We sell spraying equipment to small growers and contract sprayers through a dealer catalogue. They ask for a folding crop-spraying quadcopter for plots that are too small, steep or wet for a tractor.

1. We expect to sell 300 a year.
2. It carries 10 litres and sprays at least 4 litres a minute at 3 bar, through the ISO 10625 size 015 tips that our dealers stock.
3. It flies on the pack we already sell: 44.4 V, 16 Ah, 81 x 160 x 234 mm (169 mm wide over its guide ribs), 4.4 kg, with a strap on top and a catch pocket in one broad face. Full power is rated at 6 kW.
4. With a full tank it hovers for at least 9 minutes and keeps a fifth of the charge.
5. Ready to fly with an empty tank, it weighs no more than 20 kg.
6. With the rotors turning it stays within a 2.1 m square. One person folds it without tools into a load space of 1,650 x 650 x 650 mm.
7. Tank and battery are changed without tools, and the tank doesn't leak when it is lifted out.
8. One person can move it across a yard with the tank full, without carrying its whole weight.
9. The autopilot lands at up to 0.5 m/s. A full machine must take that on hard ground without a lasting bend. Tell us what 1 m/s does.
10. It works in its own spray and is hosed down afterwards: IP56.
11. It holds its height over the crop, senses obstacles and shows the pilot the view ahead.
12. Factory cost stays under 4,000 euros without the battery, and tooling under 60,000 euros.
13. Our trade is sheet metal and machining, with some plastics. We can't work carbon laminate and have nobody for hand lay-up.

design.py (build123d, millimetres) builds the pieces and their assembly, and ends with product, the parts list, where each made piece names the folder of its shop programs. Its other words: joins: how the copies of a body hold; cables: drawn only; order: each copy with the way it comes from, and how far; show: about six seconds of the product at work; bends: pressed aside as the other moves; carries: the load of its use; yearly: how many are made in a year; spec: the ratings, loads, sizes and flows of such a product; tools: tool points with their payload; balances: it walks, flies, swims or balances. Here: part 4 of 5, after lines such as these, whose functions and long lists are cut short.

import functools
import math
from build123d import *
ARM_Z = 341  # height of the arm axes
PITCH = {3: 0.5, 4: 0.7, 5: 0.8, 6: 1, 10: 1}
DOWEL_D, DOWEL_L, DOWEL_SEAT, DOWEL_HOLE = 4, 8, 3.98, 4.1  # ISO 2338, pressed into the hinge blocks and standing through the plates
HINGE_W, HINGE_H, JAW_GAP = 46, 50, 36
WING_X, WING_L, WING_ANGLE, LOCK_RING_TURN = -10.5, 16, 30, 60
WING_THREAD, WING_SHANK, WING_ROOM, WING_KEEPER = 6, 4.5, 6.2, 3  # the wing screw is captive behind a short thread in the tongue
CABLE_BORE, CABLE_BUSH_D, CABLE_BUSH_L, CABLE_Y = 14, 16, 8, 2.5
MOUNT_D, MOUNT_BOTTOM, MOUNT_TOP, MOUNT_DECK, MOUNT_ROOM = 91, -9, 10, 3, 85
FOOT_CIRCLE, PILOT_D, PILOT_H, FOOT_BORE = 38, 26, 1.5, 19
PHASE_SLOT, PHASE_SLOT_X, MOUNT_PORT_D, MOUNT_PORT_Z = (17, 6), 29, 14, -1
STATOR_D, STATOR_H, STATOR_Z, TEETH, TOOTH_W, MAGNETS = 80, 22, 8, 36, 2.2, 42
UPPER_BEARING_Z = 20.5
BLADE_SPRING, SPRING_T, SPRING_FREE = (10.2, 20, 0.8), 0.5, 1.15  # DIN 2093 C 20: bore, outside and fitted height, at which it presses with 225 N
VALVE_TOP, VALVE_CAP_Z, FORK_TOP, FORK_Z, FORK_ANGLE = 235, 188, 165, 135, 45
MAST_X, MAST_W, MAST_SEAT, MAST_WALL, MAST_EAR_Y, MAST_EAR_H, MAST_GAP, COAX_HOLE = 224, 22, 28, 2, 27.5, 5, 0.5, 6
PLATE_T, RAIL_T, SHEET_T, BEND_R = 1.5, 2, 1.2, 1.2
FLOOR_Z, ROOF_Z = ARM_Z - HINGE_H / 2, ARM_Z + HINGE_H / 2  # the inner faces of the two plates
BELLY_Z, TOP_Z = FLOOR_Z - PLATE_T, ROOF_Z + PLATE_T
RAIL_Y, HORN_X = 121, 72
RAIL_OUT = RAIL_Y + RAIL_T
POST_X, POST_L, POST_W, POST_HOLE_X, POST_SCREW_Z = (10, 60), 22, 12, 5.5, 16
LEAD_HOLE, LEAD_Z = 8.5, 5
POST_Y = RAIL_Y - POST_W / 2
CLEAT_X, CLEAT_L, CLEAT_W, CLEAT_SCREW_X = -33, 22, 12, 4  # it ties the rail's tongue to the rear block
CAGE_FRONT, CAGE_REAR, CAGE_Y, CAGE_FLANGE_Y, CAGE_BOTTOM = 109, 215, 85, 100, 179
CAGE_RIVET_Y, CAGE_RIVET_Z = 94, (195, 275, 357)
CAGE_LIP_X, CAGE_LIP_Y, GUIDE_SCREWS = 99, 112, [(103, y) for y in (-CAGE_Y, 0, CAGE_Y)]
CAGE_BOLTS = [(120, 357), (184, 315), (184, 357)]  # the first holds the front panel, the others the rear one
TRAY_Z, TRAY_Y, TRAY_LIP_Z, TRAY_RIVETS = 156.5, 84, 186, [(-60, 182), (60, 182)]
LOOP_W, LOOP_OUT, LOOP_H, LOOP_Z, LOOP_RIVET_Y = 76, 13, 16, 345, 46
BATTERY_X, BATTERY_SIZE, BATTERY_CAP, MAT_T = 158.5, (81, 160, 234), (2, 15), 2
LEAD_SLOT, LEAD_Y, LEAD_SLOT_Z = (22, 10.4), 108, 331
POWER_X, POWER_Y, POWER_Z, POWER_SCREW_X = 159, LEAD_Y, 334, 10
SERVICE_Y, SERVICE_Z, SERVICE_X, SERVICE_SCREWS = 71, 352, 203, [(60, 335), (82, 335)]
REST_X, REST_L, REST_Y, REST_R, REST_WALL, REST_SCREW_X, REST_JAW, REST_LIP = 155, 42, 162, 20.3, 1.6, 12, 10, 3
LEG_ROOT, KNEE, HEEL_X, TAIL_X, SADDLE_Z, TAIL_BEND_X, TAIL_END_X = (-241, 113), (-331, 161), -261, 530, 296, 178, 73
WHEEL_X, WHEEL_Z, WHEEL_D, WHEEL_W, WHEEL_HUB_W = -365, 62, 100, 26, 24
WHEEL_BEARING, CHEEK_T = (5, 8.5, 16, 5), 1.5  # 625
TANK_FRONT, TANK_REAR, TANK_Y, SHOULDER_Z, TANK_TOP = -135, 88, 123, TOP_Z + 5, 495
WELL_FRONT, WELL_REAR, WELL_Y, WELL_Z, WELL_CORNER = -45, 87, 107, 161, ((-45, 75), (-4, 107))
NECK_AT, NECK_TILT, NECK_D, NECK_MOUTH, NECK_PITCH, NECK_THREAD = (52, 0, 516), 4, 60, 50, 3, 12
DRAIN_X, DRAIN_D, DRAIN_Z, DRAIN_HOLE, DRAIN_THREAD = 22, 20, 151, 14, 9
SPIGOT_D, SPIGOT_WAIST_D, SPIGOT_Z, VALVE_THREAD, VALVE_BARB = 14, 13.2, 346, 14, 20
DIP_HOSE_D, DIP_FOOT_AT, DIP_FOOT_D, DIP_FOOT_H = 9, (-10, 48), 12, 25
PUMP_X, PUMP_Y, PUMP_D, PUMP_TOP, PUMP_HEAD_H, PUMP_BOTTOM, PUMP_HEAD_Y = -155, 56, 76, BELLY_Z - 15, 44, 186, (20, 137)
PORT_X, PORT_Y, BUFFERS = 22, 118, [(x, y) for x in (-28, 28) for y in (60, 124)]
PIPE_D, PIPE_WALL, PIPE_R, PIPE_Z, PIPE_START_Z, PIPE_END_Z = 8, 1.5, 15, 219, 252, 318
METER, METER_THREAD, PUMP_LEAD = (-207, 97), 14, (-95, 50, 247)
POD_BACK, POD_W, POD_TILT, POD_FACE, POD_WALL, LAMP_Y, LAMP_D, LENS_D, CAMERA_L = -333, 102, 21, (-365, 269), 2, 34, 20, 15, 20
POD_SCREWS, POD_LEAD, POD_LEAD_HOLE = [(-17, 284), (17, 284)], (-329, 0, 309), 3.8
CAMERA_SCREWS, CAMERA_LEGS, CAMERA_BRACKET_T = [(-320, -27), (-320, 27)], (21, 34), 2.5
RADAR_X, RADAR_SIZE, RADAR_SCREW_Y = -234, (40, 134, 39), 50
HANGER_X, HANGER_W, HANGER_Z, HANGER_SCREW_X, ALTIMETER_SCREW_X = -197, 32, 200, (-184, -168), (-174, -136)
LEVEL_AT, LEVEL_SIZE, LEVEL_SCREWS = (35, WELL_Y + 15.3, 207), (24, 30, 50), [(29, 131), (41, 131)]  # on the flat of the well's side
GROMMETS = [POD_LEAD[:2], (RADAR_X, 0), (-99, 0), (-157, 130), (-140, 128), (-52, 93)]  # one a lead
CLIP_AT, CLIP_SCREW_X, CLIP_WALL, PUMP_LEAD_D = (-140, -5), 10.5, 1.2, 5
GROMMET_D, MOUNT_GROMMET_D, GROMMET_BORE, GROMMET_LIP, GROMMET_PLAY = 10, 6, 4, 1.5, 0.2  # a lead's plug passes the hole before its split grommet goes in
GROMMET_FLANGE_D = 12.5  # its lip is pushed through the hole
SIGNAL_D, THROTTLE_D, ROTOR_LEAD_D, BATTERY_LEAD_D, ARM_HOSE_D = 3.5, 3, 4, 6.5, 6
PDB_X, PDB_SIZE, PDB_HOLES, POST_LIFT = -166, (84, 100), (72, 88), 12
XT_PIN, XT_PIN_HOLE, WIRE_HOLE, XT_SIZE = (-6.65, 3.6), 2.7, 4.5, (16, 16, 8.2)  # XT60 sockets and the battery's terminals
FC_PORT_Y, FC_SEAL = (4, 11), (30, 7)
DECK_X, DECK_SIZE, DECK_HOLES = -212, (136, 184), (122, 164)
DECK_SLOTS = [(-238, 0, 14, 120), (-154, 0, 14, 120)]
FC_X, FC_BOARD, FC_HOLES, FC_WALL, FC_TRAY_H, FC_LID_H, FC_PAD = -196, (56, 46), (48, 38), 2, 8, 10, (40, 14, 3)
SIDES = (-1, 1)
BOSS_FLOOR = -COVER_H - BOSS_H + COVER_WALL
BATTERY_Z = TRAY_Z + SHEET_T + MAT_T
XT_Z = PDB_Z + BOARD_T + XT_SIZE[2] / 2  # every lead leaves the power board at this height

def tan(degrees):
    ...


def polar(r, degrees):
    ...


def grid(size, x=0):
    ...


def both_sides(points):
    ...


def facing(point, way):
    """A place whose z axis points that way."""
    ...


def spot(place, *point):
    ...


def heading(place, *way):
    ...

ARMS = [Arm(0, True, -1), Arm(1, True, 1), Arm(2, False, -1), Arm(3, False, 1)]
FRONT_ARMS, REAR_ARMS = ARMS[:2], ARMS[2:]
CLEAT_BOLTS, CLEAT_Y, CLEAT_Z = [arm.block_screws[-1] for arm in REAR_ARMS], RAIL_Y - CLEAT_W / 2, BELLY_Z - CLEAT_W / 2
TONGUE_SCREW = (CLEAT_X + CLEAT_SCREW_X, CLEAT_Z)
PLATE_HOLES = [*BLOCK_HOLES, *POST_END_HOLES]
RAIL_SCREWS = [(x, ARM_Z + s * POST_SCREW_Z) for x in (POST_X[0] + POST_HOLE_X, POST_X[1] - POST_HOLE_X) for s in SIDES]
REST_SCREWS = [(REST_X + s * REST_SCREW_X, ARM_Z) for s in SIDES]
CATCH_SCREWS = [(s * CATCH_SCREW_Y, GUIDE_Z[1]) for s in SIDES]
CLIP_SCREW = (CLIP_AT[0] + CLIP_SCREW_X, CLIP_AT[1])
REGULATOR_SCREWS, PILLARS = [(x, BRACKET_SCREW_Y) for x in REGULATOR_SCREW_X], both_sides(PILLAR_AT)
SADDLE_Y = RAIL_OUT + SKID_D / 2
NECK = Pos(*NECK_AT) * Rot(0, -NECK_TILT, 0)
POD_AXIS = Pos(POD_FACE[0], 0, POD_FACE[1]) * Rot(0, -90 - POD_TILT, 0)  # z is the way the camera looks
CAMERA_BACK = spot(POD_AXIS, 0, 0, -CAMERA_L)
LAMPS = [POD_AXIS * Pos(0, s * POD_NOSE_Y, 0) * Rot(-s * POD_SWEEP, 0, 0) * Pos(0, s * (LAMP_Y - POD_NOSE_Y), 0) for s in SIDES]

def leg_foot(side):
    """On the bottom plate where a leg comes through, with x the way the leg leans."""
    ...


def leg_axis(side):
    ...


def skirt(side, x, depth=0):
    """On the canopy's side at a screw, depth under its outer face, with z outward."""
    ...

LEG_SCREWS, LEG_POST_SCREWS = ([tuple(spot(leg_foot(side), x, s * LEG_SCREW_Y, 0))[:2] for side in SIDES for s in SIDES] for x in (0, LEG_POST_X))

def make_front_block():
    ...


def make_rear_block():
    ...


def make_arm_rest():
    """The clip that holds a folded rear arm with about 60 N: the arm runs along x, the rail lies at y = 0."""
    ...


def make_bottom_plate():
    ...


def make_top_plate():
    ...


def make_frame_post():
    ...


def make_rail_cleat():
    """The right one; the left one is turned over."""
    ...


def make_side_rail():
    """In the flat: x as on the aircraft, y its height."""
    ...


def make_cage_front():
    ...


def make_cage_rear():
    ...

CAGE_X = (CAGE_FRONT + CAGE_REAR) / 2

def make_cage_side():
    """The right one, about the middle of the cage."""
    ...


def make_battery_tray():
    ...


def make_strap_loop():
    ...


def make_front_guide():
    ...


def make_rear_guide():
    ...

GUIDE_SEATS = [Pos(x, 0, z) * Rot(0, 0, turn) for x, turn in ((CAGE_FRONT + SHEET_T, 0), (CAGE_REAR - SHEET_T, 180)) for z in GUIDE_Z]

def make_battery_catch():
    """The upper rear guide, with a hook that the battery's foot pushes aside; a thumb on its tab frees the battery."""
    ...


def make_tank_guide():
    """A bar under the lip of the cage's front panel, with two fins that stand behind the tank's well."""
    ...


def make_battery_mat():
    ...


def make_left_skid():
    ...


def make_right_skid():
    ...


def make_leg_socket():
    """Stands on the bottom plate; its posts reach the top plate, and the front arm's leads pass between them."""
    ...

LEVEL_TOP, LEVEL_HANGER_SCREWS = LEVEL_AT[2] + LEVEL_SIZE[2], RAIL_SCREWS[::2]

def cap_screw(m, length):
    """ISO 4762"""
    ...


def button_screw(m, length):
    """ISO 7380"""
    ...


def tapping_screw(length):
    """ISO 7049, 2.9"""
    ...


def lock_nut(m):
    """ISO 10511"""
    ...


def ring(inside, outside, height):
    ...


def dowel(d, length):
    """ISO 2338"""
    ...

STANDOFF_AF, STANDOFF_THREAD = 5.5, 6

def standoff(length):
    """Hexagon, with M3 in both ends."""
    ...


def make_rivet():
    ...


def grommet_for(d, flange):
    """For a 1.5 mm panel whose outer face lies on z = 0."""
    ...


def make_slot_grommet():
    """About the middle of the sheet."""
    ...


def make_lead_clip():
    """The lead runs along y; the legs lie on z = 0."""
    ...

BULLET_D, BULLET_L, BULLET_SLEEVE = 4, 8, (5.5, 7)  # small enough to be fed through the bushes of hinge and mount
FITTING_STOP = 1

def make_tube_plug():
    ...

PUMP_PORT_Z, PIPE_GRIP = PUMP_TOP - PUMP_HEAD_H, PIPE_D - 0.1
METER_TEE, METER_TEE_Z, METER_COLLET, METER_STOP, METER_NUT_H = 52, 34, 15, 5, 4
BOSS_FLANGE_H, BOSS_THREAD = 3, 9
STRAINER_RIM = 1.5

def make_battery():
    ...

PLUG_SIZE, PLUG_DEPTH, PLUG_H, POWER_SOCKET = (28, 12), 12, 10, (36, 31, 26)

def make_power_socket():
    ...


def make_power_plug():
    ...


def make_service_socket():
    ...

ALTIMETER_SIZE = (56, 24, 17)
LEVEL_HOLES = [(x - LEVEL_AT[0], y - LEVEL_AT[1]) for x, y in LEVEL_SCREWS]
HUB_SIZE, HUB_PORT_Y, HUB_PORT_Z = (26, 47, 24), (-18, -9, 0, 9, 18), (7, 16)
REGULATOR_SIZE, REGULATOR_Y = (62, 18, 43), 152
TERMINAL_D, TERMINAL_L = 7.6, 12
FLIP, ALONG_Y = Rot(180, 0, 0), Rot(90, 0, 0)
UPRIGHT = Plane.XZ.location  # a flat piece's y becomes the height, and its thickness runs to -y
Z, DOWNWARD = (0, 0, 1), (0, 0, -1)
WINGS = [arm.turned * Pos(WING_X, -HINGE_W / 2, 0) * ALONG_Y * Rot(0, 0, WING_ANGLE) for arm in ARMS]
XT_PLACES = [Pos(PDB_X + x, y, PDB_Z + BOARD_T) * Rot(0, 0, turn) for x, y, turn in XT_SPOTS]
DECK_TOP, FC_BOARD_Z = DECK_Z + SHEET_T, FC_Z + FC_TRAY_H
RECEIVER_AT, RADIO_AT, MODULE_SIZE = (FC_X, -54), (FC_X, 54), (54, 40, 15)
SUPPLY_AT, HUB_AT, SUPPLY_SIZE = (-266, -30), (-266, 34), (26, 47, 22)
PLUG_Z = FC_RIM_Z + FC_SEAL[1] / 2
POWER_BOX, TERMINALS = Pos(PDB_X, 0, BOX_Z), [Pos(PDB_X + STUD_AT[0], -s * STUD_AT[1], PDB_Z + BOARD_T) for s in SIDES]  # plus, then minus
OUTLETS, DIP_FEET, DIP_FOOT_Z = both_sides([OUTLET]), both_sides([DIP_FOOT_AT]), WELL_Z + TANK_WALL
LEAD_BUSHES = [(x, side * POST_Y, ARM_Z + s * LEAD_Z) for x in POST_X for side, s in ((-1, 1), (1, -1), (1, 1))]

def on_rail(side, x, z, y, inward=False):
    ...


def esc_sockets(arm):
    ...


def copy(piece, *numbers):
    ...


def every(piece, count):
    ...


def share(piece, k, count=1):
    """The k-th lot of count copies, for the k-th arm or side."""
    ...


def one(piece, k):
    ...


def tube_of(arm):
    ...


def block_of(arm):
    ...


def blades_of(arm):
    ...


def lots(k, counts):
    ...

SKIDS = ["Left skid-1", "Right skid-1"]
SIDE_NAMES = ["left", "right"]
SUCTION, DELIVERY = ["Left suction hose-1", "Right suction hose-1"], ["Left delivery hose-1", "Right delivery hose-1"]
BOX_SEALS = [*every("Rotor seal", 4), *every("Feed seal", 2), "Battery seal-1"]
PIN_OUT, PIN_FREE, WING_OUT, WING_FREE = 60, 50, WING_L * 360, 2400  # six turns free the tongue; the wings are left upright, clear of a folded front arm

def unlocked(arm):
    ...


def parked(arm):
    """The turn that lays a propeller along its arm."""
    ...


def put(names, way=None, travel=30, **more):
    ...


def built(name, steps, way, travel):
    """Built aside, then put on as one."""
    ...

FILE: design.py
def arm_steps(arm):
    k, inward, across = arm.number, heading(arm.hinge, -1, 0, 0), heading(arm.hinge, 0, 1, 0)

    def bearing(n):
        return [one("Motor bearing outer", 2 * k + n), one("Motor bearing inner", 2 * k + n)]

    stator = [put(one("Stator carrier", k)), put(bearing(1), DOWNWARD, 35), put(lots(k, {"Bearing spacer": 1, "Shaft sleeve": 1}), DOWNWARD),
              put(bearing(0), DOWNWARD, 12), put(lots(k, {"Stator stack": 1, "Stator winding": 1}), Z)]
    rotor = [put(one("Bell", k)), put(one("Motor shaft", k), Z, 45), put(one("Magnet ring", k), DOWNWARD, 35)]
    nozzle = [put(one("Mount cover", k)), put(one("Drop tube", k), DOWNWARD, 55), put(one("Hose fitting", k), Z, 45)]
    socket = [put(one("Arm socket", k)), put(one("Pivot bush", 2 * k), DOWNWARD, 20), put(one("Pivot bush", 2 * k + 1), Z, 20),
              put(one("Cable bush", k), -inward, 80)]
    steps = [put(one("Motor mount", k)), put(one("Port bush", k), inward, 50), *built(f"{arm.name} stator", stator, Z, 25), put(share("Carrier screw", k, 4), DOWNWARD),
             *built(f"{arm.name} bell", rotor, Z, 45), put(one("Shaft washer", k), DOWNWARD), put(one("Shaft screw", k), DOWNWARD),
             put(one("Motor controller", k), DOWNWARD), put(tube_of(arm), inward, 45), put(one("Cross bolt", k), across, 55), put(one("Cross nut", k), -across, 10),
             *built(f"{arm.name} socket", socket, inward, 70), put(one("Key screw", 2 * k), Z, 12), put(one("Key screw", 2 * k + 1), DOWNWARD, 12),
             put(share("Clamp bolt", k, 2), Z), put(share("Clamp nut", k, 2), DOWNWARD),
             put(one("Blade hub", k), Z, 10), put(share("Hub screw", k, 4), Z), put(share("Blade washer", 2 * k, 2), Z, 20)]
    for letter, blade, bush in zip("ab", blades_of(arm), share("Blade bush", k, 2)):
        steps += built(f"{arm.name} blade {letter}", [put(blade), put(bush, Z, 12)], Z, 20)
    steps += [put(share("Blade washer", 2 * k + 1, 2), Z, 10), put(share("Blade shim", k, 2), Z, 10), put(share("Blade spring", k, 2), Z, 10),
              put(one("Blade strap", k), Z, 10), put(share("Strap screw", k, 2), Z)]
    if not arm.front:
        n = k - 2
        steps += [put(one("Coax bush", 2 * n), Z, 10), put(one("Coax bush", 2 * n + 1), DOWNWARD, 10),
                  put(one("Mast clamp", 2 * n), Z), put(one("Mast clamp", 2 * n + 1), DOWNWARD), put(share("Mast bolt", n, 2), Z),
                  put(share("Mast nut", n, 2), DOWNWARD), put(one("Position antenna", n), Z, 12), put(one("Radio antenna", n), DOWNWARD, 12)]
    return [put(one("Cable bush", len(ARMS) + k), -inward, 45), *built(f"{arm.name} arm", steps, -inward, 40), put(one("Pivot pin", k), Z, 60),
            put(one("Pivot circlip", k), DOWNWARD, 10), put(lots(k, {"Lock pin": 1, "Lock ring": 1}), Z, PIN_OUT), put(one("Wing screw", k), heading(WINGS[k], *Z), 25),
            # Leads and hose are now fed out through the arm, small plugs first, and connected before the cover closes the mount
            *(put(plug, heading(place, *Z), 9) for plug, place in zip(share("Bullet plug", k, 2), esc_sockets(arm))),
            *built(f"{arm.name} nozzle", nozzle, DOWNWARD, 20), put(share("Cover screw", k, 4), DOWNWARD),
            put(one("Drip valve", k), DOWNWARD, 20), put(lots(k, {"Nozzle fork": 1, "Nozzle cap": 2, "Nozzle tip": 2}), DOWNWARD, 15)]


def gear_steps(k, side):
    out, back = (0, side, 0), (0, -side, 0)
    across = heading(leg_foot(side), 0, side, 0)

    def bearing(n):
        return [one("Wheel bearing outer", 2 * k + n), one("Wheel bearing inner", 2 * k + n)]

    wheel = [put(lots(k, {"Wheel centre": 1, "Wheel tyre": 1})), put(bearing(0), back, 10), put(one("Axle sleeve", k), out, 25), put(bearing(1), out, 10)]
    tube = [put(SKIDS[k]), put(share("Skid collar", k, 2), along=SKIDS[k]), put(one("Tube plug", k), (-1, 0, 0), 15), put(one("Wheel cheek", 2 * k), back, 20),
            put(one("Axle spacer", 2 * k), out, 40), *built(f"{SIDE_NAMES[k]} wheel", wheel, out, 40), put(one("Axle spacer", 2 * k + 1), out, 20),
            put(one("Wheel cheek", 2 * k + 1), out, 20), put(one("Axle washer", 2 * k), out, 10), put(lots(k, {"Cheek bolt": 2, "Axle bolt": 1}), out, 55),
            put(one("Axle washer", 2 * k + 1), back, 15), put(lots(k, {"Cheek nut": 2, "Axle nut": 1}), back, 15)]
    return [*built(f"{SIDE_NAMES[k]} skid", tube, heading(leg_axis(side), *DOWNWARD), 45), put(one("Leg bolt", k), -across, 50), put(one("Leg nut", k), across, 12),
            put(share("Saddle", k, 2), out), put(share("Saddle bolt", k, 4), out), put(share("Saddle nut", k, 4), path=[[0, -10 * side, 0], [0, 0, -200]])]


def order():
    fore, aft = (-1, 0, 0), (1, 0, 0)
    power = [put("Power board-1"), put([*every("Board socket", 6), *every("Board terminal", 2)], Z, 10)]
    cage = [put("Cage side-2"), put("Power socket-1", (0, 1, 0), 20), put(share("Socket screw", 0, 2), (0, -1, 0), 15), put(one("Grommet", len(GROMMETS) + 1), (0, 1, 0), 20),
            *built("cage rear", [put("Cage rear-1"), put("Strap loop-1", aft, 10), put(copy("Rivet", 17, 18), aft, 15), put("Service socket-1", aft, 10),
                                 put(share("Socket screw", 1, 2), fore, 15), put(["Rear guide-1", "Battery catch-1"], fore, 10), put(every("Catch screw", 2), aft, 15)], aft, 100),
            put("Cage side-1", fore, 120), put(one("Grommet", len(GROMMETS)), (0, -1, 0), 20),
            *built("tray", [put("Battery tray-1"), put(every("Battery mat", 2), Z)], DOWNWARD, 40),
            *built("cage front", [put("Cage front-1"), put(every("Front guide", 2), aft, 10), put(every("Slot grommet", 2), fore, 8),
                                  put("Tank guide-1", fore, 15), put(every("Guide screw", 3), Z, 15)], fore, 40),
            put(share("Rivet", 0, 8), fore, 15), put(share("Rivet", 1, 8), aft, 15)]
    pod = [put("Camera pod-1"), put("Camera-1", heading(POD_AXIS, *Z), 25), *(put(one("Lamp", k), heading(lamp, *Z), 20) for k, lamp in enumerate(LAMPS)),
           put("Camera bracket-1", aft, 10), put(every("Pod screw", 2), aft, 15)]
    lid = [put("Controller lid-1"), put(every("Controller seal", 2), DOWNWARD, 10), put("Controller gasket-1", DOWNWARD, 10), put("Vent patch-1", Z, 10)]
    controller = [put("Controller tray-1"), put("Controller board-1", Z, 10), *built("controller lid", lid, Z, 10), put(every("Case screw", 4), Z)]
    deck = [put("Deck-1"), put(every("Damping pad", 2), Z, 10), *built("flight controller", controller, Z, 10),
            put(["Position receiver-1", "Radio-1", "Power module-1", "Bus hub-1"], Z)]
    tank = [put("Tank-1"), put([*every("Valve boss", 2), "Drain fitting-1"], DOWNWARD, 10), put("Filler neck-1", heading(NECK, *Z), 10)]
    for k, ((x, y), (foot_x, foot_y)) in enumerate(zip(OUTLETS, DIP_FEET)):  # foot and dip hose go in through the boss, ahead of their valve
        tank += [put(one("Dip foot", k), path=[[0, 0, SHOULDER_Z + 20 - DIP_FOOT_Z], [x - foot_x, y - foot_y, 0], [0, 0, -60]]),
                 put(lots(k, {"Tank valve": 1, "Valve poppet": 1}), DOWNWARD, 30), put(one("Valve seal", k), DOWNWARD, 12)]
    tank += [put("Drain cap-1", DOWNWARD, 15), put("Strainer-1", heading(NECK, *Z), 45), put("Filler cap-1", heading(NECK, *Z), 20)]
    plate_screws = every("Plate screw", 2 * len(PLATE_HOLES) - len(CLEAT_BOLTS))
    steps = [put("Bottom plate-1"), put([*every("Grommet", len(GROMMETS)), *every("Mount grommet", 4)], Z, 10)]
    for arm in ARMS:
        k = arm.number
        steps += built(f"{arm.name} block", [put(block_of(arm)), put(share("Block dowel", 2 * k, 2), DOWNWARD, 10), put(share("Block dowel", 2 * k + 1, 2), Z, 10)], Z, 30)
    steps += [put([*every("Frame post", 4), *every("Leg socket", 2)], Z), put(every("Rail cleat", 2), DOWNWARD),
              put([*plate_screws[len(PLATE_HOLES):], *every("Cleat bolt", 2), *share("Leg screw", 0, 4)], DOWNWARD), put(every("Lead bush", len(LEAD_BUSHES)), aft, 24)]
    for k, name in enumerate(SIDE_NAMES):
        steps += built(f"{name} tank socket", [put(one("Tank socket", k)), put(one("Push pin", k), Z, 35), put(one("Pipe cartridge", k), DOWNWARD, 20)], DOWNWARD, 60)
    steps += [put(every("Mount eyelet", 4), Z, 60), put(every("Inlet screw", 4), Z, 60),
              put([*every("Flow meter", 2), *every("Pillar", 4), *share("Standoff", 0, 4)], Z),
              put([*every("Meter nut", 2), *share("Post screw", 0, 4), *share("Post screw", 3, 4)], DOWNWARD),
              *built("height radar", [put("Radar hanger-1"), put("Height radar-1", DOWNWARD, 10), put(share("Radar screw", 1, 2), Z, 15)], DOWNWARD, 10),
              put("Lead clip-1", DOWNWARD), put("Clip screw-1", DOWNWARD), put("Clip nut-1", Z), put("Obstacle radar-1", DOWNWARD), *built("camera", pod, DOWNWARD, 10)]
    for k, side in enumerate(SIDES):
        bracket = [put(one("Canopy bracket", k)), put(share("Clinch nut", k, 2), -heading(skirt(side, 0), *Z), 6),
                   put(share("Flange nut", 2 * k, 4), Z, 6), put(share("Flange nut", 2 * k + 1, 4), DOWNWARD, 6)]
        steps += built(f"{SIDE_NAMES[k]} bracket", bracket, Z, 60)
    steps += [put([*share("Radar screw", 0, 2), *every("Bracket screw", 4)], Z, 40), put([*every("Bracket nut", 4), *copy("Flange screw", *range(9, 15))], DOWNWARD, 70),
              put("Pump regulator-1", DOWNWARD), put(every("Regulator screw", 2), DOWNWARD, 12)]
    for k in range(2):
        pump = [put(lots(k, {"Pump": 1, "Pump rotor": 1})), put(share("Pump buffer", k, 4), Z, 12), put(share("Pipe fitting", k, 2), DOWNWARD, 12)]
        steps += built(f"{SIDE_NAMES[k]} pump", pump, DOWNWARD, 20)
    steps += [put(every("Buffer screw", 8), Z), put(DELIVERY, DOWNWARD, 20), put(SUCTION, DOWNWARD, 20),
              *built("top plate", [put("Top plate-1"), put(share("Standoff", 1, 4), Z, 10), put(share("Post screw", 1, 4), DOWNWARD, 12), put(every("Tank pad", 4), Z, 10)], Z, 20),
              put([*plate_screws[:len(PLATE_HOLES)], *share("Leg screw", 1, 4), *every("Flange screw", 8), *share("Post screw", 4, 4)], Z)]
    sensor = built("level sensor", [put("Sensor hanger-1"), put("Level sensor-1", DOWNWARD, 10), put(every("Sensor screw", 2), Z, 15)], (0, 1, 0), 40)
    for k, side in enumerate(SIDES):
        rail = [put(one("Side rail", k)), put(one("Arm rest", k), (0, side, 0), 10), put(share("Rest screw", k, 2), (0, -side, 0), 14),
                put(share("Rest nut", k, 2), path=[[0, 8 * side, 0], [60, 0, 0]])]
        steps += [*built(f"{SIDE_NAMES[k]} rail", rail, aft, 140), *(sensor if side > 0 else []), put(share("Rail screw", k, 5), (0, side, 0), 15)]
    steps += built("cage", cage, Z, 220)
    for k, side in enumerate(SIDES):
        steps += [put(share("Cage bolt", k, 3), (0, side, 0), 15), put(share("Cage nut", k, 3), path=[[0, -9 * side, 0], [0, 0, 100]])]
    for k, side in enumerate(SIDES):
        steps += gear_steps(k, side)
    for arm in ARMS:
        steps += arm_steps(arm)
    steps += [put("Power tray-1", Z, 60), *built("power board", power, Z, 60),
              *(put(one("Board plug", k), path=[[round(v, 6) for v in heading(place, 8.5, 0, 0)], [0, 0, 60]]) for k, place in enumerate(XT_PLACES)),
              put(BOX_SEALS, Z, 60), *built("power lid", [put("Power lid-1"), put("Power gasket-1", DOWNWARD, 20)], Z, 60), put(every("Lid screw", 4), Z, 50),
              *built("deck", deck, Z, 20), put(share("Post screw", 2, 4), Z), put("Canopy-1", Z, 180)]
    steps += [put(share("Canopy screw", k, 2), heading(skirt(side, 0), *Z), 15) for k, side in enumerate(SIDES)]
    return [*steps, *built("tank", tank, Z, 340), put("Battery-1", Z, 220), put("Power plug-1", Z, 20)]


# ---- Leads and hoses
def lead(d, finish, *runs):
    """A cable along straight runs, each (body, corners); it rounds every corner at 3.5 diameters where there is room."""
    corners = [(body, Vector(p)) for body, points in runs for p in points]
    legs = [b - a for (_, a), (_, b) in zip(corners, corners[1:])]
    wanted = [0, *(3.5 * d * tan(a.get_angle(b) / 2) for a, b in zip(legs, legs[1:])), 0]
    room = [min(1, leg.length / (a + b + 1e-9)) for leg, a, b in zip(legs, wanted, wanted[1:])]
    through = [(*corners[0], legs[0])]
    for k, (body, corner) in enumerate(corners[1:-1]):
        cut = wanted[k + 1] * min(room[k], room[k + 1])
        for point, way in ((corner - legs[k].normalized() * cut, legs[k]), (corner + legs[k + 1].normalized() * cut, legs[k + 1])):
            if (point - through[-1][1]).length > 1.5:
                through.append((body, point, way))
    if (corners[-1][1] - through[-1][1]).length < 1.5 and len(through) > 1:
        through.pop()
    through.append((*corners[-1], legs[-1]))
    return {"d": d, "finish": finish, "through": [[body, [round(v, 2) for v in p], [round(v, 4) for v in way.normalized()]] for body, p, way in through]}


RED, BLACK, GREY, HOSE = "red rubber", "black rubber", "grey rubber", "clear"
BAY_Z = 357  # signal leads run here, under the top plate
COIL_X, COIL_R, COIL_PITCH = 60, 11, 90

def arm_leads(arm):
    body, side, plug = f"{arm.name} arm", arm.side, XT_PLACES[arm.number]

    def hinge(x, y, z):
        return spot(arm.hinge, x, arm.hand * (CABLE_Y + y), z)

    def mount(x, y, z):
        return spot(arm.mount, x, arm.hand * y, z)

    def root(y, z, over):
        """From the bay into the hinge block: over the leg socket in front, round the tank socket behind."""
        if arm.front:
            return [hinge(-124, y, over), hinge(-84, y, over), hinge(-44, y, z)]
        return [hinge(-104, 26 + y, over), hinge(-72, 24 + y, over), hinge(-42, y, z)]

    def slack(y, z):
        """Through the hinge, and in a loose coil down the tube, which gives the 34 or 10 mm that folding takes."""
        coil = [(COIL_X + COIL_PITCH * turn / 360, *polar(COIL_R, turn)) for turn in range(0, 721 if arm.front else 361, 60)]
        return [hinge(24, y, z), *(hinge(x, across + 1.2 * y - CABLE_Y, up + 1.2 * z) for x, across, up in coil)]

    def neck(y, z, dodge):
        """Past the cross bolt and into the mount."""
        return [mount(-110, y, dodge), mount(-80, y, dodge), mount(-60, y, z)]

    found = []
    for s, colour, socket in zip(SIDES, (BLACK, RED), esc_sockets(arm)):
        start, out = spot(plug, XT_SIZE[0] / 2 + 9, XT_PIN[1] * s, XT_SIZE[2] / 2), heading(plug, 1, 0, 0)
        y = 4.3 * s * arm.hand
        found.append(lead(ROTOR_LEAD_D, colour, ("frame", [start, start + out * 23, *root(y, 1.5, 9)]),
                          (body, [*slack(y, 1.5), *neck(y, 0.2, 5), mount(-34, y, 0.2), spot(socket, 0, 0, BULLET_SLEEVE[1])])))
    end = -1 if arm.front else 1
    slot_x = DECK_SLOTS[0 if arm.front else 1][0]
    down = [(x, side * FC_PORT_Y[1], z) for x, z in ((FC_X + end * 26, PLUG_Z), (slot_x, PLUG_Z), (slot_x, BAY_Z))]
    found.append(lead(THROTTLE_D, GREY, ("frame", [*down, *root(0, 1.2, 14)]), (body, [*slack(0, 1.2), *neck(0, 3.4, 6), mount(-36, 0, 3.4), mount(-16.6, 23.7, 3.4)])))
    found += [lead(4.5, BLACK, (body, [spot(arm.motor, PHASE_SLOT_X, y, -MOUNT_DECK), spot(arm.motor, PHASE_SLOT_X, y, STATOR_Z - 4)])) for y in (-5, 0, 5)]
    tee = Vector(METER[0] + METER_TEE + end * METER_STOP, side * METER[1], FLOOR_Z + METER_TEE_Z)
    feed = [hinge(-138, 0, 6), hinge(-84, 0, 6), hinge(-46, 0, -3.7)] if arm.front else [hinge(-92, -23, 3), hinge(-54, 0, -3.7)]
    found.append(lead(ARM_HOSE_D, HOSE, ("frame", [tee, tee + Vector(25 * end, 0, 0), *feed]),
                      (body, [*slack(0, -3.7), *neck(0, -4.4, -6), mount(0, 0, -4.4), mount(0, 0, MOUNT_BOTTOM + BOSS_FLOOR + FITTING_STOP)])))
    if not arm.front:
        for s, (x, y) in zip(SIDES, (RADIO_AT, RECEIVER_AT)):  # the whip below, the positioning antenna above
            port = Vector(x + MODULE_SIZE[0] / 2, y + side * 3, DECK_TOP + 9)
            down = [port, (slot_x, port.Y, port.Z), (slot_x, port.Y, BAY_Z + 2)]
            mast = [hinge(MAST_X - 24, -CABLE_Y, 4 * s), hinge(MAST_X, -CABLE_Y, 4 * s), hinge(MAST_X, -CABLE_Y, s * (MAST_SEAT + 2))]
            found.append(lead(2.4, BLACK, ("frame", [*down, *root(1.6 * s, 5, 15)]), (body, [*slack(1.6 * s, 5), *mast])))
    return found


def battery_leads():
    """The battery's own leads are long enough to bow out when the plug is pulled; the thin one is its data lead."""
    (step, cap), plug_top = BATTERY_CAP, POWER_Z + PLUG_H
    side, over = BATTERY_SIZE[1] / 2 - step, BATTERY_Z + BATTERY_SIZE[2] - cap / 2
    found = [lead(d, colour, ("battery", [(POWER_X + 11 * s, side, over), (POWER_X + 8 * s, POWER_Y, over), (POWER_X + 8 * s, POWER_Y, plug_top)]))
             for s, d, colour in ((-1, BATTERY_LEAD_D, RED), (0, 2.4, BLACK), (1, BATTERY_LEAD_D, BLACK))]
    for s, colour, terminal in zip(SIDES, (RED, BLACK), TERMINALS):
        z, slot_z, end = ARM_Z + s * LEAD_Z, LEAD_SLOT_Z + s * LEAD_Z, spot(terminal, TERMINAL_L, 0, XT_SIZE[2] / 2)
        found.append(lead(BATTERY_LEAD_D, colour, ("frame", [(POWER_X - POWER_SOCKET[0] / 2, LEAD_Y, slot_z - 9), (120, LEAD_Y, slot_z), (100, LEAD_Y, slot_z), (78, POST_Y, z),
                                                             (-17, POST_Y, z), (-45, 87, z), (-73, 46, z), (-80 + 4 * s, end.Y, XT_Z), end])))
    return found


def body_leads():
    """Sheathed leads in and under the body, and the dip hoses in the tank."""
    front_slot, rear_slot = DECK_SLOTS[0][0], DECK_SLOTS[1][0]
    hub_x, port_z, fc_front, fc_rear = HUB_AT[0] + HUB_SIZE[0] / 2, DECK_TOP + 9, FC_X - 26, FC_X + 26
    (low, high), columns, fc_y = (DECK_TOP + z for z in HUB_PORT_Z), [HUB_AT[1] + y for y in HUB_PORT_Y], FC_PORT_Y[0]
    nose, radar, belly, signal, feed, level = GROMMETS
    left, right = (spot(place, XT_SIZE[0] / 2 + 9, 0, XT_SIZE[2] / 2) for place in XT_PLACES[4:])
    regulator, under, meter_x, service_z = REGULATOR_Y - REGULATOR_SIZE[1] / 2, PUMP_TOP + 3, METER[0] + 30, ARM_Z + LEAD_Z
    radio_x, camera_y, slot_z = RADIO_AT[0] - MODULE_SIZE[0] / 2, RADIO_AT[1] + 3, LEAD_SLOT_Z + LEAD_Z
    sensor_x, sensor_y, sensor_z = LEVEL_AT[0] - LEVEL_SIZE[0] / 2, LEVEL_AT[1] - 7, LEVEL_AT[2] + LEVEL_SIZE[2] / 2

    def fixed(finish, *corners):
        return lead(SIGNAL_D, finish, ("frame", corners))

    def from_hub(column, z, *way):
        x, y = front_slot + (4 if z == high else -4), columns[column]
        return fixed(GREY, (hub_x, y, z), (x, y, z), (x, y, BAY_Z), *way)

    def to_meter(side):
        return [(meter_x, side * (METER[1] - 9), BAY_Z + 3), (meter_x, side * (METER[1] - 9), FLOOR_Z + 22)]

    behind_battery = [(SERVICE_X, -LEAD_Y), (SERVICE_X, -66), (CAGE_REAR - 5, -40), (CAGE_REAR - 5, 28), (SERVICE_X, 46), (SERVICE_X, SERVICE_Y - 2), (CAGE_REAR, SERVICE_Y - 2)]
    found = [
        from_hub(1, high, (*radar, BAY_Z), (*radar, BELLY_Z - 4)),
        from_hub(2, high, (-150, 26, BAY_Z + 3), (*belly, BAY_Z + 3), (*belly, 290), (PUMP_X, 0, 250), (PUMP_X, 0, HANGER_Z)),
        from_hub(3, high, (-190, 34, BAY_Z + 5), (-104, 36, BAY_Z + 5), (-72, 66, 332), (*level, 332), (*level, 298),
                 (-24, sensor_y, 290), (0, sensor_y, 280), (0, sensor_y, sensor_z), (sensor_x, sensor_y, sensor_z)),
        from_hub(0, low, (-226, -30, BAY_Z + 3), *to_meter(-1)),
        from_hub(3, low, *to_meter(1)),
        from_hub(2, low, (-215, 70, BAY_Z + 5), (*signal, BAY_Z + 2), (*signal, under), (signal[0], regulator, under)),
        from_hub(1, low, (-110, -30, BAY_Z + 4), (-66, -56, BAY_Z), (-40, -86, service_z), (-12, -POST_Y, service_z), (78, -POST_Y, service_z), (100, -LEAD_Y, slot_z),
                 (120, -LEAD_Y, slot_z), *((*p, SERVICE_Z) for p in behind_battery)),
        fixed(GREY, (CAGE_REAR, SERVICE_Y + 2, SERVICE_Z), (SERVICE_X, SERVICE_Y + 2, SERVICE_Z), (SERVICE_X, POWER_Y - 4, SERVICE_Z),
              (SERVICE_X, POWER_Y - 4, POWER_Z - 12), (POWER_X + POWER_SOCKET[0] / 2, POWER_Y - 4, POWER_Z - 12)),
        fixed(GREY, (hub_x, columns[0], high), (-247, columns[0], high), (-236, fc_y, PLUG_Z), (fc_front, fc_y, PLUG_Z)),
        fixed(RED, (hub_x, columns[4], low), (radio_x, columns[4], low)),
        fixed(GREY, (radio_x, camera_y, port_z), (front_slot + 2, camera_y, port_z), (front_slot + 2, camera_y, BAY_Z + 3), (-275, 12, BAY_Z + 3), (*nose, BAY_Z), POD_LEAD,
              CAMERA_BACK + (CAMERA_BACK - Vector(POD_LEAD)).normalized() * 2),
        fixed(RED, right, right + Vector(0, 20, 0), (feed[0] + 3, 80, 336), (*feed, 336), (*feed, under), (feed[0], regulator, under)),
        fixed(RED, left, left + Vector(0, -20, 0), (-196, -76, 354), (front_slot, -44, BAY_Z), (front_slot, -44, port_z), (hub_x, -44, port_z)),
        fixed(RED, (HUB_AT[0], SUPPLY_AT[1] + SUPPLY_SIZE[1] / 2, low), (HUB_AT[0], HUB_AT[1] - HUB_SIZE[1] / 2, low)),
        fixed(RED, (hub_x, -12, PLUG_Z), (-246, -12, PLUG_Z), (-236, -fc_y, PLUG_Z), (fc_front, -fc_y, PLUG_Z))]
    for s, (x, y), lamp in zip(SIDES, (RECEIVER_AT, RADIO_AT), LAMPS):
        found.append(fixed(GREY, (fc_rear, fc_y * s, PLUG_Z), (rear_slot + 8, fc_y * s, PLUG_Z), (rear_slot + 8, 40 * s, port_z + 2), (x + MODULE_SIZE[0] / 2, 40 * s, port_z + 2)))
        found += [lead(1.2, colour, ("frame", [spot(POD_AXIS, x, s * LENS_D / 2, -12), spot(lamp, x, -s * LAMP_D / 2, -11.5)])) for x, colour in ((-1, RED), (1, BLACK))]
    (x, y, z), over, clipped = PUMP_LEAD, (PUMP_TOP + BELLY_Z) / 2, BELLY_Z - CLIP_WALL - PUMP_LEAD_D / 2
    ways = ([(-174, regulator, over), (-174, 80, over), *((CLIP_AT[0], CLIP_AT[1] + along, clipped) for along in (40, -20))],
            [(-167, regulator, over), (-167, 100, over), (-135, 80, over)])
    for s, way in zip(SIDES, ways):  # over the pump heads to their motors
        found.append(lead(PUMP_LEAD_D, BLACK, ("frame", [*way, (x, s * y, over), (x, s * y, z), (PUMP_X + PUMP_D / 2 - 0.5, s * y, z)])))
    dip = [[(*outlet, SHOULDER_Z + VALVE_BARB), (*outlet, 425), (*foot, 425), (*foot, DIP_FOOT_Z + DIP_FOOT_H)] for outlet, foot in zip(OUTLETS, DIP_FEET)]
    return [*found, *(lead(DIP_HOSE_D, HOSE, ("tank", way)) for way in dip)]  # 6 x 9 hose, pushed over both barbs and clipped


def show():
    rotors, pumps = [f"{arm.name} rotor" for arm in ARMS], [f"{name} pump" for name in SIDE_NAMES]
    blades = [f"{arm.name} blade {letter}" for arm in ARMS for letter in "ab"]
    return [{"move": dict.fromkeys(blades, -70), "seconds": 0.4},
            {"move": {**dict.fromkeys(rotors, 720), **dict.fromkeys(blades, 0)}, "seconds": 1},
            {"move": {**dict.fromkeys(rotors, 3600), **dict.fromkeys(pumps, 2520)}, "seconds": 2.5, "steady": True},
            {"move": {f"{arm.name} rotor": 3780 + parked(arm) for arm in ARMS}, "seconds": 0.7},
            {"move": {name: value for arm in ARMS for name, value in unlocked(arm).items()}, "seconds": 0.5},
            {"move": {f"{arm.name} fold": arm.fold for arm in REAR_ARMS}, "seconds": 0.7},
            {"move": {f"{arm.name} fold": arm.fold for arm in FRONT_ARMS}, "seconds": 1.1}]


# ---- Pieces
def made(name, material, finish, **more):
    return {name: {"folder": name.lower().replace(" ", "_"), "material": material, "finish": finish, **more}}


def unit(name, sold_as, material, finish, grams, *threads, **more):
    return {name: {"bought": sold_as, "material": material, "finish": finish, "grams": grams, **({"threads": list(threads)} if threads else {}), **more}}


def standard(sold_as, finish, *names):
    return {name: {"bought": sold_as, "finish": finish} for name in names}


def thread(male, d, pitch, start, end):
    return {"male": male, "d": d, "pitch": pitch, "from": list(start), "to": list(end)}


def holes_below(m, z, depth, places):
    return [thread(False, m, PITCH[m], (x, y, z), (x, y, z - depth)) for x, y in places]


def pieces():
    alloy, hard, sheet, steel = "aluminium 6061-T6", "aluminium 7075-T6", "aluminium 5052-H32", "stainless steel 304"
    anodised, dark, black, bright, blacked = "#404042 anodised", "#2c2c2e anodised", "#38383a plastic", "stainless steel", "blackened steel"
    nozzle, stator = "twin nozzle head M16, quarter-turn caps, ISO 10625 tips 110-015", "wound stator 80 x 22, 36 teeth, 0.2 mm laminations, 100 KV, 44 V, 31 A continuous, 2200 W peak, varnished"
    pump, wheel = "brushless motor 24 V 60 W with diaphragm pump head, 3.5 L/min, bypass valve set to 5 bar", "wheel 100 x 26, rubber on nylon, for two 625 bearings"
    pin, connector = "ring pin 6 x 50 with spring ball, hardened stainless", "anti-spark battery connector 60 V 200 A, sealed, with four signal pins and crimp contacts"
    valve = "self-closing tank valve 14 mm with sprung poppet, 4 mm lift, M14x1.5 with face seal, barb for 6 mm hose"
    entries = [
        made("Canopy", "ASA", "#2196f0 plastic"), made("Tank", "HDPE", "#d9d9d9 plastic"),
        *(made(name, hard, dark) for name in ("Bottom plate", "Top plate", "Deck", "Side rail", "Front arm tube", "Rear arm tube", "Blade hub")),
        *(made(name, alloy, anodised) for name in ("Front block", "Rear block", "Arm socket", "Frame post", "Rail cleat", "Leg socket", "Motor mount", "Bell", "Stator carrier",
                                                   "Left skid", "Right skid", "Saddle", "Skid collar", "Wheel cheek", "Mast clamp")),
        made("Blade strap", alloy, dark), made("Drop tube", alloy, "#6a6a6c anodised"), *(made(name, alloy, "aluminium") for name in ("Bearing spacer", "Shaft sleeve")),
        *(made(name, sheet, dark) for name in ("Cage front", "Cage rear", "Cage side", "Battery tray", "Canopy bracket", "Radar hanger", "Sensor hanger")),
        made("Strap loop", sheet, "#3cb043 anodised"), *(made(name, "stainless steel 420", bright) for name in ("Motor shaft", "Pivot pin")),
        *(made(name, "PA6-GF30", "#4a4a4c plastic") for name in ("Blade CW", "Blade CCW")), made("Mount cover", "PA6-GF30", black),
        *(made(name, "PA12", black) for name in ("Camera pod", "Camera bracket", "Controller tray", "Controller lid", "Power tray", "Power lid", "Tank guide",
                                                "Front guide", "Rear guide", "Battery catch")), made("Arm rest", "PA12", black, flexible=True),
        made("Tank socket", "acetal (POM)", "black plastic"), made("Tank pad", "rubber EPDM", "grey rubber"),
        *(made(name, "rubber EPDM", "black rubber") for name in ("Battery mat", "Rotor seal", "Feed seal", "Battery seal", "Controller seal")),
        *(made(name, "foam", "black rubber") for name in ("Damping pad", "Power gasket", "Controller gasket")),
        *(made(name, "FR4", "green") for name in ("Power board", "Controller board")),
        unit("Stator stack", stator, "laminated silicon steel", "steel", 338), unit("Stator winding", stator, "copper", "copper", 119),
        unit("Magnet ring", "outrunner magnet ring 87 x 24, 42 poles", "steel ring with neodymium magnets", "nickel", 123),
        unit("Motor controller", "potted field-oriented speed controller 12S 44 V 80 A, with 4 mm bullet sockets and a signal socket", "potted board", "black plastic", 75),
        unit("Bullet plug", "4 mm gold bullet plug with sleeve, 70 A", "brass", "brass", 1.5),
        unit("Hose fitting", "push-in fitting M10x1 with face seal, 6 mm tube, acetal, 10 bar", "acetal (POM)", "white plastic", 2, thread(True, 10, 1, (0, 0, -8), (0, 0, 0))),
        unit("Drip valve", "diaphragm anti-drip valve with 15 mm tube clamp and O-ring, 0.7 bar", "acetal (POM)", black, 30, thread(True, 16, 1.5, (0, 0, FORK_TOP - 10), (0, 0, FORK_TOP))),
        unit("Nozzle fork", nozzle, "PP", black, 16, thread(False, 16, 1.5, (0, 0, FORK_TOP), (0, 0, FORK_TOP - 10))),
        unit("Nozzle cap", nozzle, "acetal (POM)", "#2a7fc4 plastic", 7), unit("Nozzle tip", nozzle, "acetal (POM)", "#22c040 plastic", 2),
        unit("Position antenna", "helical RTK satellite antenna, M10 stud, 5 V", "ABS", black, 32, thread(True, 10, 1, (0, 0, -7), (0, 0, 0))),
        unit("Radio antenna", "whip antenna 2.4 GHz, M10 stud", "ABS", black, 20, thread(True, 10, 1, (0, 0, -7), (0, 0, 0))),
        unit("Wheel centre", wheel, "PA6", "#2a2a2c plastic", 30), unit("Wheel tyre", wheel, "rubber", "#38383a rubber", 85),
        unit("Pump", pump, "PA6-GF30", "#2c2c2e plastic", 290, *holes_below(4, PUMP_TOP, 10, [(x, y - PUMP_Y) for x, y in BUFFERS]),
             *(thread(False, 10, 1, (s * PORT_X, PORT_Y - PUMP_Y, PUMP_PORT_Z), (s * PORT_X, PORT_Y - PUMP_Y, PUMP_PORT_Z + 9)) for s in SIDES)),
        unit("Pump rotor", pump, "stainless steel", "steel", 70),
        unit("Pump buffer", "rubber buffer mount 12 x 15 M4, stud 8 mm and tapped hole", "rubber", "black rubber", 4, thread(True, 4, 0.7, (0, 0, -8), (0, 0, 0)),
             *holes_below(4, BELLY_Z - PUMP_TOP, 7, [(0, 0)])),
        unit("Pipe fitting", "push-in fitting M10x1, 8 mm tube, brass, 10 bar", "brass", "brass", 14, thread(True, 10, 1, (0, 0, -7), (0, 0, 0))),
        *(unit(name, f"clear polyurethane hose 8 x 5, 12 bar, {length} long", "polyurethane", "clear", grams, tube=PIPE_D, flexible=True) for name, length, grams in
          (("Left suction hose", 172, 6.3), ("Left delivery hose", 156, 5.7), ("Right suction hose", 217, 7.9), ("Right delivery hose", 196, 7.2))),
        unit("Pipe cartridge", "barbed press-in cartridge with collet and O-rings, 8 mm tube, brass", "brass", "brass", 6),
        unit("Flow meter", "turbine flow meter 12 V, 0.3 to 6 L/min, 10 bar, with 8 mm push-in bulkhead inlet M14x1 and 6 mm push-in tee", "PA6", "white plastic", 28,
             thread(True, METER_THREAD, 1, (0, 0, -8), (0, 0, 0))),
        unit("Meter nut", "bulkhead nut M14x1, nylon", "PA6", "black plastic", 0.5, thread(False, METER_THREAD, 1, (0, 0, 0), (0, 0, METER_NUT_H))),
        unit("Level sensor", "sealed capacitive level sensor 12 V", "ABS", black, 30, *holes_below(3, LEVEL_SIZE[2], 8, LEVEL_HOLES)),
        unit("Valve boss", "spin-weld fitting, female thread M14x1.5", "HDPE", "#d9d9d9 plastic", 2,
             thread(False, VALVE_THREAD, 1.5, (0, 0, -BOSS_FLANGE_H), (0, 0, BOSS_THREAD - BOSS_FLANGE_H))),
        unit("Tank valve", valve, "PP", "white plastic", 5, thread(True, VALVE_THREAD, 1.5, (0, 0, BOSS_THREAD - BOSS_FLANGE_H), (0, 0, -BOSS_FLANGE_H))),
        unit("Valve poppet", valve, "acetal (POM)", "white plastic", 0.4),
        unit("Dip foot", "weighted foot strainer 12 mm, barb for 6 mm hose, stainless", "stainless steel 316", bright, 12),
        unit("Filler neck", "spin-weld threaded neck 60 x 3", "HDPE", "#d9d9d9 plastic", 10, thread(True, NECK_D, NECK_PITCH, (0, 0, NECK_THREAD), (0, 0, 0))),
        unit("Drain fitting", "spin-weld fitting, male thread 20 x 2.5", "HDPE", "#d9d9d9 plastic", 3,
             thread(True, DRAIN_D, 2.5, (0, 0, DRAIN_Z - WELL_Z), (0, 0, DRAIN_Z - WELL_Z + DRAIN_THREAD))),
        unit("Valve seal", "O-ring 11.6 x 1.5", "rubber FKM", "black rubber", 0.2),
        unit("Filler cap", "vented canister cap 60 x 3", "PP", "#a8a8a8 plastic", 16, thread(False, NECK_D, NECK_PITCH, (0, 0, -NECK_THREAD - STRAINER_RIM), (0, 0, 0))),
        unit("Drain cap", "screw cap 20 x 2.5 with liner", "PP", "black plastic", 3, thread(False, DRAIN_D, 2.5, (0, 0, 0.5 - DRAIN_THREAD), (0, 0, 0))),
        unit("Strainer", "basket strainer 50 mm, 50 mesh, with sealing rim", "PP", "white plastic", 8),
        unit("Battery", "lithium-ion smart battery 12S 44.4 V 16000 mAh 15C, with protection board, thermistor and CAN fuel gauge", "ABS", "#333335 plastic", 4370),
        unit("Power plug", connector, "PA6", "black plastic", 30),
        unit("Power socket", connector, "PA6", "black plastic", 36,
             *(thread(False, 3, 0.5, (s * POWER_SCREW_X, CAGE_Y + SHEET_T - POWER_Y, -20), (s * POWER_SCREW_X, CAGE_Y + SHEET_T - POWER_Y + 8, -20)) for s in SIDES)),
        unit("Service socket", "sealed twin panel socket, CAN, 12 V", "PA6", "#555557 plastic", 20,
             *(thread(False, 3, 0.5, (0, y - SERVICE_Y, z - TOP_Z + 2), (8, y - SERVICE_Y, z - TOP_Z + 2)) for y, z in SERVICE_SCREWS)),
        unit("Board socket", "XT60 board socket 60 A", "PA6", "yellow plastic", 4), unit("Board plug", "XT60 cable plug 60 A", "PA6", "yellow plastic", 4),
        unit("Board terminal", "right-angle solder terminal for 8 AWG, 200 A, tinned copper", "copper", "nickel", 6),
        unit("Obstacle radar", "obstacle radar 24 GHz, CAN, 12 V 3 W", "ABS", black, 120, *holes_below(3, RADAR_SIZE[2], 8, both_sides([(0, RADAR_SCREW_Y)]))),
        unit("Height radar", "height radar 77 GHz, CAN, 12 V 2 W", "ABS", black, 30, *holes_below(3, ALTIMETER_SIZE[2], 8, [(x - PUMP_X, 0) for x in ALTIMETER_SCREW_X])),
        unit("Pump regulator", "potted twin pump regulator 15-60 V to 24 V 6 A", "aluminium", "#222224 paint", 72),
        unit("Power module", "potted, fused power module 15-60 V to 12 V 3 A and 5 V 3 A, with CAN voltmeter", "aluminium", "black paint", 45),
        unit("Bus hub", "potted CAN hub, 12 sealed ports, 12 V", "ABS", "black plastic", 30),
        unit("Position receiver", "sealed dual-antenna RTK receiver 5 V 1.5 W, MMCX", "aluminium", "black paint", 45),
        unit("Radio", "sealed radio and video link 2.4 GHz, 12 V 4 W, MMCX, with Ethernet camera port", "aluminium", "black paint", 50),
        unit("Camera", "sealed Ethernet camera module 12 V 1 W, with two switched lamp outputs", "ABS", "#5a4a48 plastic", 8), unit("Lamp", "sealed LED lamp 12 V 3 W", "PC", "white plastic", 7),
        unit("Lock pin", pin, "stainless steel 420", bright, 13), unit("Lock ring", pin, steel, bright, 0.8),
        unit("Wing screw", "captive wing screw M6 x 16, DIN 316, thread 6 long", "steel", blacked, 13, thread(True, 6, 1, (0, 0, -WING_L), (0, 0, WING_THREAD - WING_L))),
        unit("Pivot bush", "wrapped composite bush 8 x 10 x 10", "steel", "bronze", 2.1), unit("Blade bush", "wrapped composite bush 10 x 12 x 8", "steel", "bronze", 2.1),
        unit("Pivot circlip", "shaft circlip DIN 471 8 x 0.8, groove 7.6 x 0.9", "spring steel", blacked, 0.24, flexible=True),
        unit("Blade spring", f"disc spring DIN 2093 C, 20 x 10.2 x 0.5, 254 N, stainless, free {SPRING_FREE}", "stainless spring steel", bright, 0.9, flexible=True),
        unit("Blade shim", "shim ring DIN 988 10 x 16 x 0.5, stainless", steel, bright, 0.5),
        unit("Shaft washer", "large or penny washer ISO7093 M4, 12 x 1", "steel", bright, 0.8),
        unit("Axle spacer", "aluminium round spacer M5 x 6, plain, outside 8", "aluminium", "aluminium", 0.5),
        unit("Axle sleeve", "aluminium round spacer M5 x 14, plain, outside 8", "aluminium", "aluminium", 1.1),
        *(unit(name, f"hexagon standoff M3 x {length}, female-female, 5.5 across flats, {metal}", metal, metal, grams, thread(False, 3, 0.5, (0, 0, 0), (0, 0, STANDOFF_THREAD)),
               *holes_below(3, length, STANDOFF_THREAD, [(0, 0)])) for name, length, metal, grams in (("Standoff", POST_LIFT, "brass", 2.11), ("Pillar", HINGE_H, "aluminium", 3.3))),
        unit("Tube plug", "ribbed plug for 20 x 1 round tube", "LDPE", "black plastic", 1.5),
        *(unit(name, f"nylon cable bush {size}", "PA6", "black plastic", grams) for name, size, grams in
          (("Cable bush", "16 x 14 x 8", 0.4), ("Port bush", "14 x 13 x 7", 0.2), ("Lead bush", "8.5 x 7 x 22", 0.4), ("Coax bush", "6 x 4 x 4", 0.1))),
        unit("Rivet", "blind rivet 3.2 x 6, dome, aluminium, grip 1.5 to 3.5", "aluminium", "black paint", 0.3, set=True),
        unit("Grommet", "split rubber grommet for a 10 mm hole, 10 x 4, 1.5 mm panel", "rubber", "black rubber", 0.6, flexible=True),
        unit("Mount grommet", "rubber grommet for a 6 mm hole, 6 x 4, 1.5 mm panel", "rubber", "black rubber", 0.23, flexible=True),
        unit("Mount eyelet", "flanged grommet eyelet 3 x 4 x 4.5, brass", "brass", "brass", 0.4),
        unit("Vent patch", "self-adhesive membrane vent 10 x 0.3 for a 5 mm hole, ePTFE, oil-repellent, IP67, 600 ml/min at 70 mbar", "ePTFE on polyester", "white plastic", 0.02),
        unit("Lead clip", "nylon P-clip 5 mm, 10 wide, M4, black", "PA6", "black plastic", 0.6),
        unit("Slot grommet", "oval rubber grommet for a 22 x 10 slot, 1.2 mm panel", "rubber", "black rubber", 0.6, flexible=True),
        standard("BEARING 6900", "steel", "Motor bearing inner", "Motor bearing outer"), standard("BEARING 625", "steel", "Wheel bearing inner", "Wheel bearing outer"),
        standard("CLINCH M4", bright, "Clinch nut"), standard("CLINCH M3", bright, "Flange nut"),
        standard("ISO7089 M5", blacked, "Axle washer"), standard("NYLON M10", "black plastic", "Blade washer"),
        standard("ISO2338 4x8", bright, "Block dowel"), standard("ISO2338 3x16", bright, "Push pin"), standard("ISO4026 M4x8", blacked, "Key screw"),
        standard("ISO7380 M4x20", bright, "Cleat bolt"), standard("ISO7380 M3x25", bright, "Lid screw"),
        standard("ISO7380 M4x10", bright, "Rail screw", "Cage bolt", "Carrier screw", "Clip screw"), standard("ISO7380 M4x16", bright, "Saddle bolt"),
        standard("ISO7380 M4x8", bright, "Plate screw", "Leg screw", "Shaft screw", "Buffer screw", "Canopy screw"),
        standard("ISO7380 M3x8", bright, "Radar screw", "Socket screw", "Regulator screw", "Sensor screw"),
        standard("ISO7380 M3x6", bright, "Post screw", "Flange screw"),
        standard("ISO7380 M3x10", bright, "Rest screw", "Bracket screw"), standard("ISO4762 M3x10", blacked, "Cover screw"), standard("ISO4762 M4x10", bright, "Hub screw"),
        standard("ISO4762 M4x12", bright, "Strap screw"), standard("ISO4762 M4x20", bright, "Clamp bolt"), standard("ISO4762 M3x50", blacked, "Cross bolt"),
        standard("ISO4762 M3x16", blacked, "Mast bolt"), standard("ISO4762 M4x45", blacked, "Cheek bolt", "Leg bolt"), standard("ISO4762 M5x50", blacked, "Axle bolt"),
        standard("ISO10511 M3", blacked, "Cross nut", "Mast nut", "Bracket nut", "Rest nut"), standard("ISO10511 M4", bright, "Clamp nut", "Saddle nut", "Cage nut", "Leg nut", "Clip nut"),
        standard("ISO10511 M4", blacked, "Cheek nut"), standard("ISO10511 M5", blacked, "Axle nut"),
        standard("TAPPING 2.9x9.5", bright, "Pod screw", "Guide screw", "Catch screw"), standard("TAPPING 2.9x13", bright, "Inlet screw"),
        standard("TAPPING 2.9x19", bright, "Case screw")]
    return {name: entry for lot in entries for name, entry in lot.items()}


if __name__ == "__main__":
    m4x10, m4x8, m3x8, m3x10, nut3, nut4 = button_screw(4, 10), button_screw(4, 8), button_screw(3, 8), button_screw(3, 10), lock_nut(3), lock_nut(4)
    m3x6, m4x45, short_tapping = button_screw(3, 6), cap_screw(4, 45), tapping_screw(9.5)
    bearing_z = (-PILOT_H, UPPER_BEARING_Z)
    wheel_bearing_z = (-WHEEL_HUB_W / 2, WHEEL_HUB_W / 2 - WHEEL_BEARING[3])
    end_rivets = [*((s * CAGE_RIVET_Y, z) for s in SIDES for z in CAGE_RIVET_Z), *TRAY_RIVETS]
    belly_bolts = [*CAMERA_SCREWS, *((x, 0) for x in HANGER_SCREW_X)]
    flanges = ((FLOOR_Z + SHEET_T, Z), (ROOF_Z - SHEET_T, DOWNWARD))
    eyelet_z, cage_out = FLOOR_Z + GROMMET_LIP, CAGE_Y + (SHEET_T + PLATE_T) / 2
    board_posts, deck_posts = grid(PDB_HOLES, PDB_X), grid(DECK_HOLES, DECK_X)
    post_ends = [(board_posts, BELLY_Z, DOWNWARD), (deck_posts, ROOF_Z, DOWNWARD), (deck_posts, DECK_TOP, Z),
                 (PILLARS, BELLY_Z, DOWNWARD), (PILLARS, TOP_Z, Z)]

    def at(piece, places):
        return [place * piece for place in places]

    assembly = Compound(children=[
        Pos(0, 0, BELLY_Z) * make_bottom_plate(),  # Bottom plate-1
        Pos(0, 0, ROOF_Z) * make_top_plate(),  # Top plate-1
        *at(make_front_block(), [arm.turned for arm in FRONT_ARMS]),  # Front block
        *at(make_rear_block(), [arm.turned for arm in REAR_ARMS]),  # Rear block
        *at(make_frame_post(), [Pos(x, side * POST_Y, ARM_Z) * Rot(0, 0, turn) for side in SIDES for x, turn in zip(POST_X, (0, 180))]),  # Frame post
        *at(ring(7, LEAD_HOLE - 0.1, POST_L), [facing((x - POST_L / 2, y, z), (1, 0, 0)) for x, y, z in LEAD_BUSHES]),  # Lead bush
        *at(standoff(HINGE_H), [Pos(*p, FLOOR_Z) for p in PILLARS]),  # Pillar
        *at(dowel(DOWEL_D, DOWEL_L), [Pos(*p, z) for arm in ARMS for z in (BELLY_Z, TOP_Z - DOWEL_L) for p in arm.block_dowels]),  # Block dowel
        *at(m4x8, [*(Pos(*p, TOP_Z) for p in PLATE_HOLES), *(facing((*p, BELLY_Z), DOWNWARD) for p in PLATE_HOLES if p not in CLEAT_BOLTS)]),  # Plate screw
        *at(make_rail_cleat(), [Pos(CLEAT_X, side * CLEAT_Y, CLEAT_Z) * Rot(90 - 90 * side, 0, 0) for side in SIDES]),  # Rail cleat
        *at(button_screw(4, 20), [facing((*p, BELLY_Z - CLEAT_W), DOWNWARD) for p in CLEAT_BOLTS]),  # Cleat bolt
        *at(grommet_for(GROMMET_D, GROMMET_FLANGE_D), [*(Pos(*p, FLOOR_Z) for p in GROMMETS), *(on_rail(side, SERVICE_X, SERVICE_Z, cage_out) for side in SIDES)]),  # Grommet

        Pos(*CLIP_AT, BELLY_Z) * FLIP * make_lead_clip(),  # Lead clip-1
        Pos(*CLIP_SCREW, BELLY_Z - 2 * CLIP_WALL) * FLIP * m4x10,  # Clip screw-1
        Pos(*CLIP_SCREW, FLOOR_Z) * nut4,  # Clip nut-1
        *at(make_side_rail(), [Pos(0, y, 0) * UPRIGHT for y in (-RAIL_Y, RAIL_OUT)]),  # Side rail
        *at(m4x10, [on_rail(side, *p, RAIL_OUT + SHEET_T * (side > 0 and p in LEVEL_HANGER_SCREWS)) for side in SIDES for p in (*RAIL_SCREWS, TONGUE_SCREW)]),  # Rail screw
        *at(make_arm_rest(), [Pos(REST_X, side * RAIL_OUT, ARM_Z) * Rot(0, 0, 90 - 90 * side) for side in SIDES]),  # Arm rest
        *at(m3x10, [on_rail(side, *p, RAIL_Y, True) for side in SIDES for p in REST_SCREWS]),  # Rest screw
        *at(nut3, [on_rail(side, *p, RAIL_OUT + REST_WALL) for side in SIDES for p in REST_SCREWS]),  # Rest nut
        Pos(0, 0, 0) * make_cage_front(),  # Cage front-1
        Pos(0, 0, 0) * make_cage_rear(),  # Cage rear-1
        *at(make_slot_grommet(), [Plane((CAGE_FRONT + SHEET_T / 2, side * LEAD_Y, LEAD_SLOT_Z), Z, (1, 0, 0)).location for side in SIDES]),  # Slot grommet
        *at(make_cage_side(), [Pos(CAGE_X, 0, 0) * Rot(0, 0, 90 - 90 * side) for side in SIDES]),  # Cage side
        Pos(CAGE_X, 0, 0) * make_battery_tray(),  # Battery tray-1
        Pos(CAGE_REAR, 0, LOOP_Z) * make_strap_loop(),  # Strap loop-1
        *at(make_rivet(), [*(facing((x, y, z), (way, 0, 0)) for x, way in ((CAGE_FRONT, -1), (CAGE_REAR, 1)) for y, z in end_rivets),
                           *(facing((CAGE_REAR + SHEET_T, s * LOOP_RIVET_Y, LOOP_Z), (1, 0, 0)) for s in SIDES)]),  # Rivet
        *at(m4x10, [on_rail(side, *p, RAIL_OUT) for side in SIDES for p in CAGE_BOLTS]),  # Cage bolt
        *at(nut4, [on_rail(side, *p, RAIL_Y - SHEET_T, True) for side in SIDES for p in CAGE_BOLTS]),  # Cage nut
        *at(make_front_guide(), GUIDE_SEATS[:2]),  # Front guide
        GUIDE_SEATS[2] * make_rear_guide(),  # Rear guide-1
        Pos(0, 0, 0) * make_battery_catch(),  # Battery catch-1
        *at(short_tapping, [facing((CAGE_REAR, y, z), (1, 0, 0)) for y, z in CATCH_SCREWS]),  # Catch screw
        Pos(0, 0, 0) * make_tank_guide(),  # Tank guide-1
        *at(short_tapping, [Pos(*p, TOP_Z) for p in GUIDE_SCREWS]),  # Guide screw
        *at(make_battery_mat(), [Pos(BATTERY_X, s * 62, BATTERY_Z - MAT_T) for s in SIDES]),  # Battery mat
        Pos(BATTERY_X, 0, BATTERY_Z) * make_battery(),  # Battery-1
        Pos(POWER_X, POWER_Y, POWER_Z) * make_power_socket(),  # Power socket-1
        Pos(POWER_X, POWER_Y, POWER_Z) * make_power_plug(),  # Power plug-1
        Pos(CAGE_REAR, SERVICE_Y, TOP_Z - 2) * make_service_socket(),  # Service socket-1
        *at(m3x8, [*(facing((POWER_X + s * POWER_SCREW_X, CAGE_Y, POWER_Z - 20), (0, -1, 0)) for s in SIDES),
                   *(facing((CAGE_REAR - SHEET_T, y, z), (-1, 0, 0)) for y, z in SERVICE_SCREWS)]),  # Socket screw

        Pos(0, 0, 0) * make_left_skid(),  # Left skid-1
        Pos(0, 0, 0) * make_right_skid(),  # Right skid-1
        *at(make_tube_plug(), [facing((TAIL_END_X, side * SADDLE_Y, SADDLE_Z), (-1, 0, 0)) for side in SIDES]),  # Tube plug
        *at(make_leg_socket(), [leg_foot(side) for side in SIDES]),  # Leg socket
        *at(m4x8, [*(facing((*p, BELLY_Z), DOWNWARD) for p in LEG_SCREWS), *(Pos(*p, TOP_Z) for p in LEG_POST_SCREWS)]),  # Leg screw
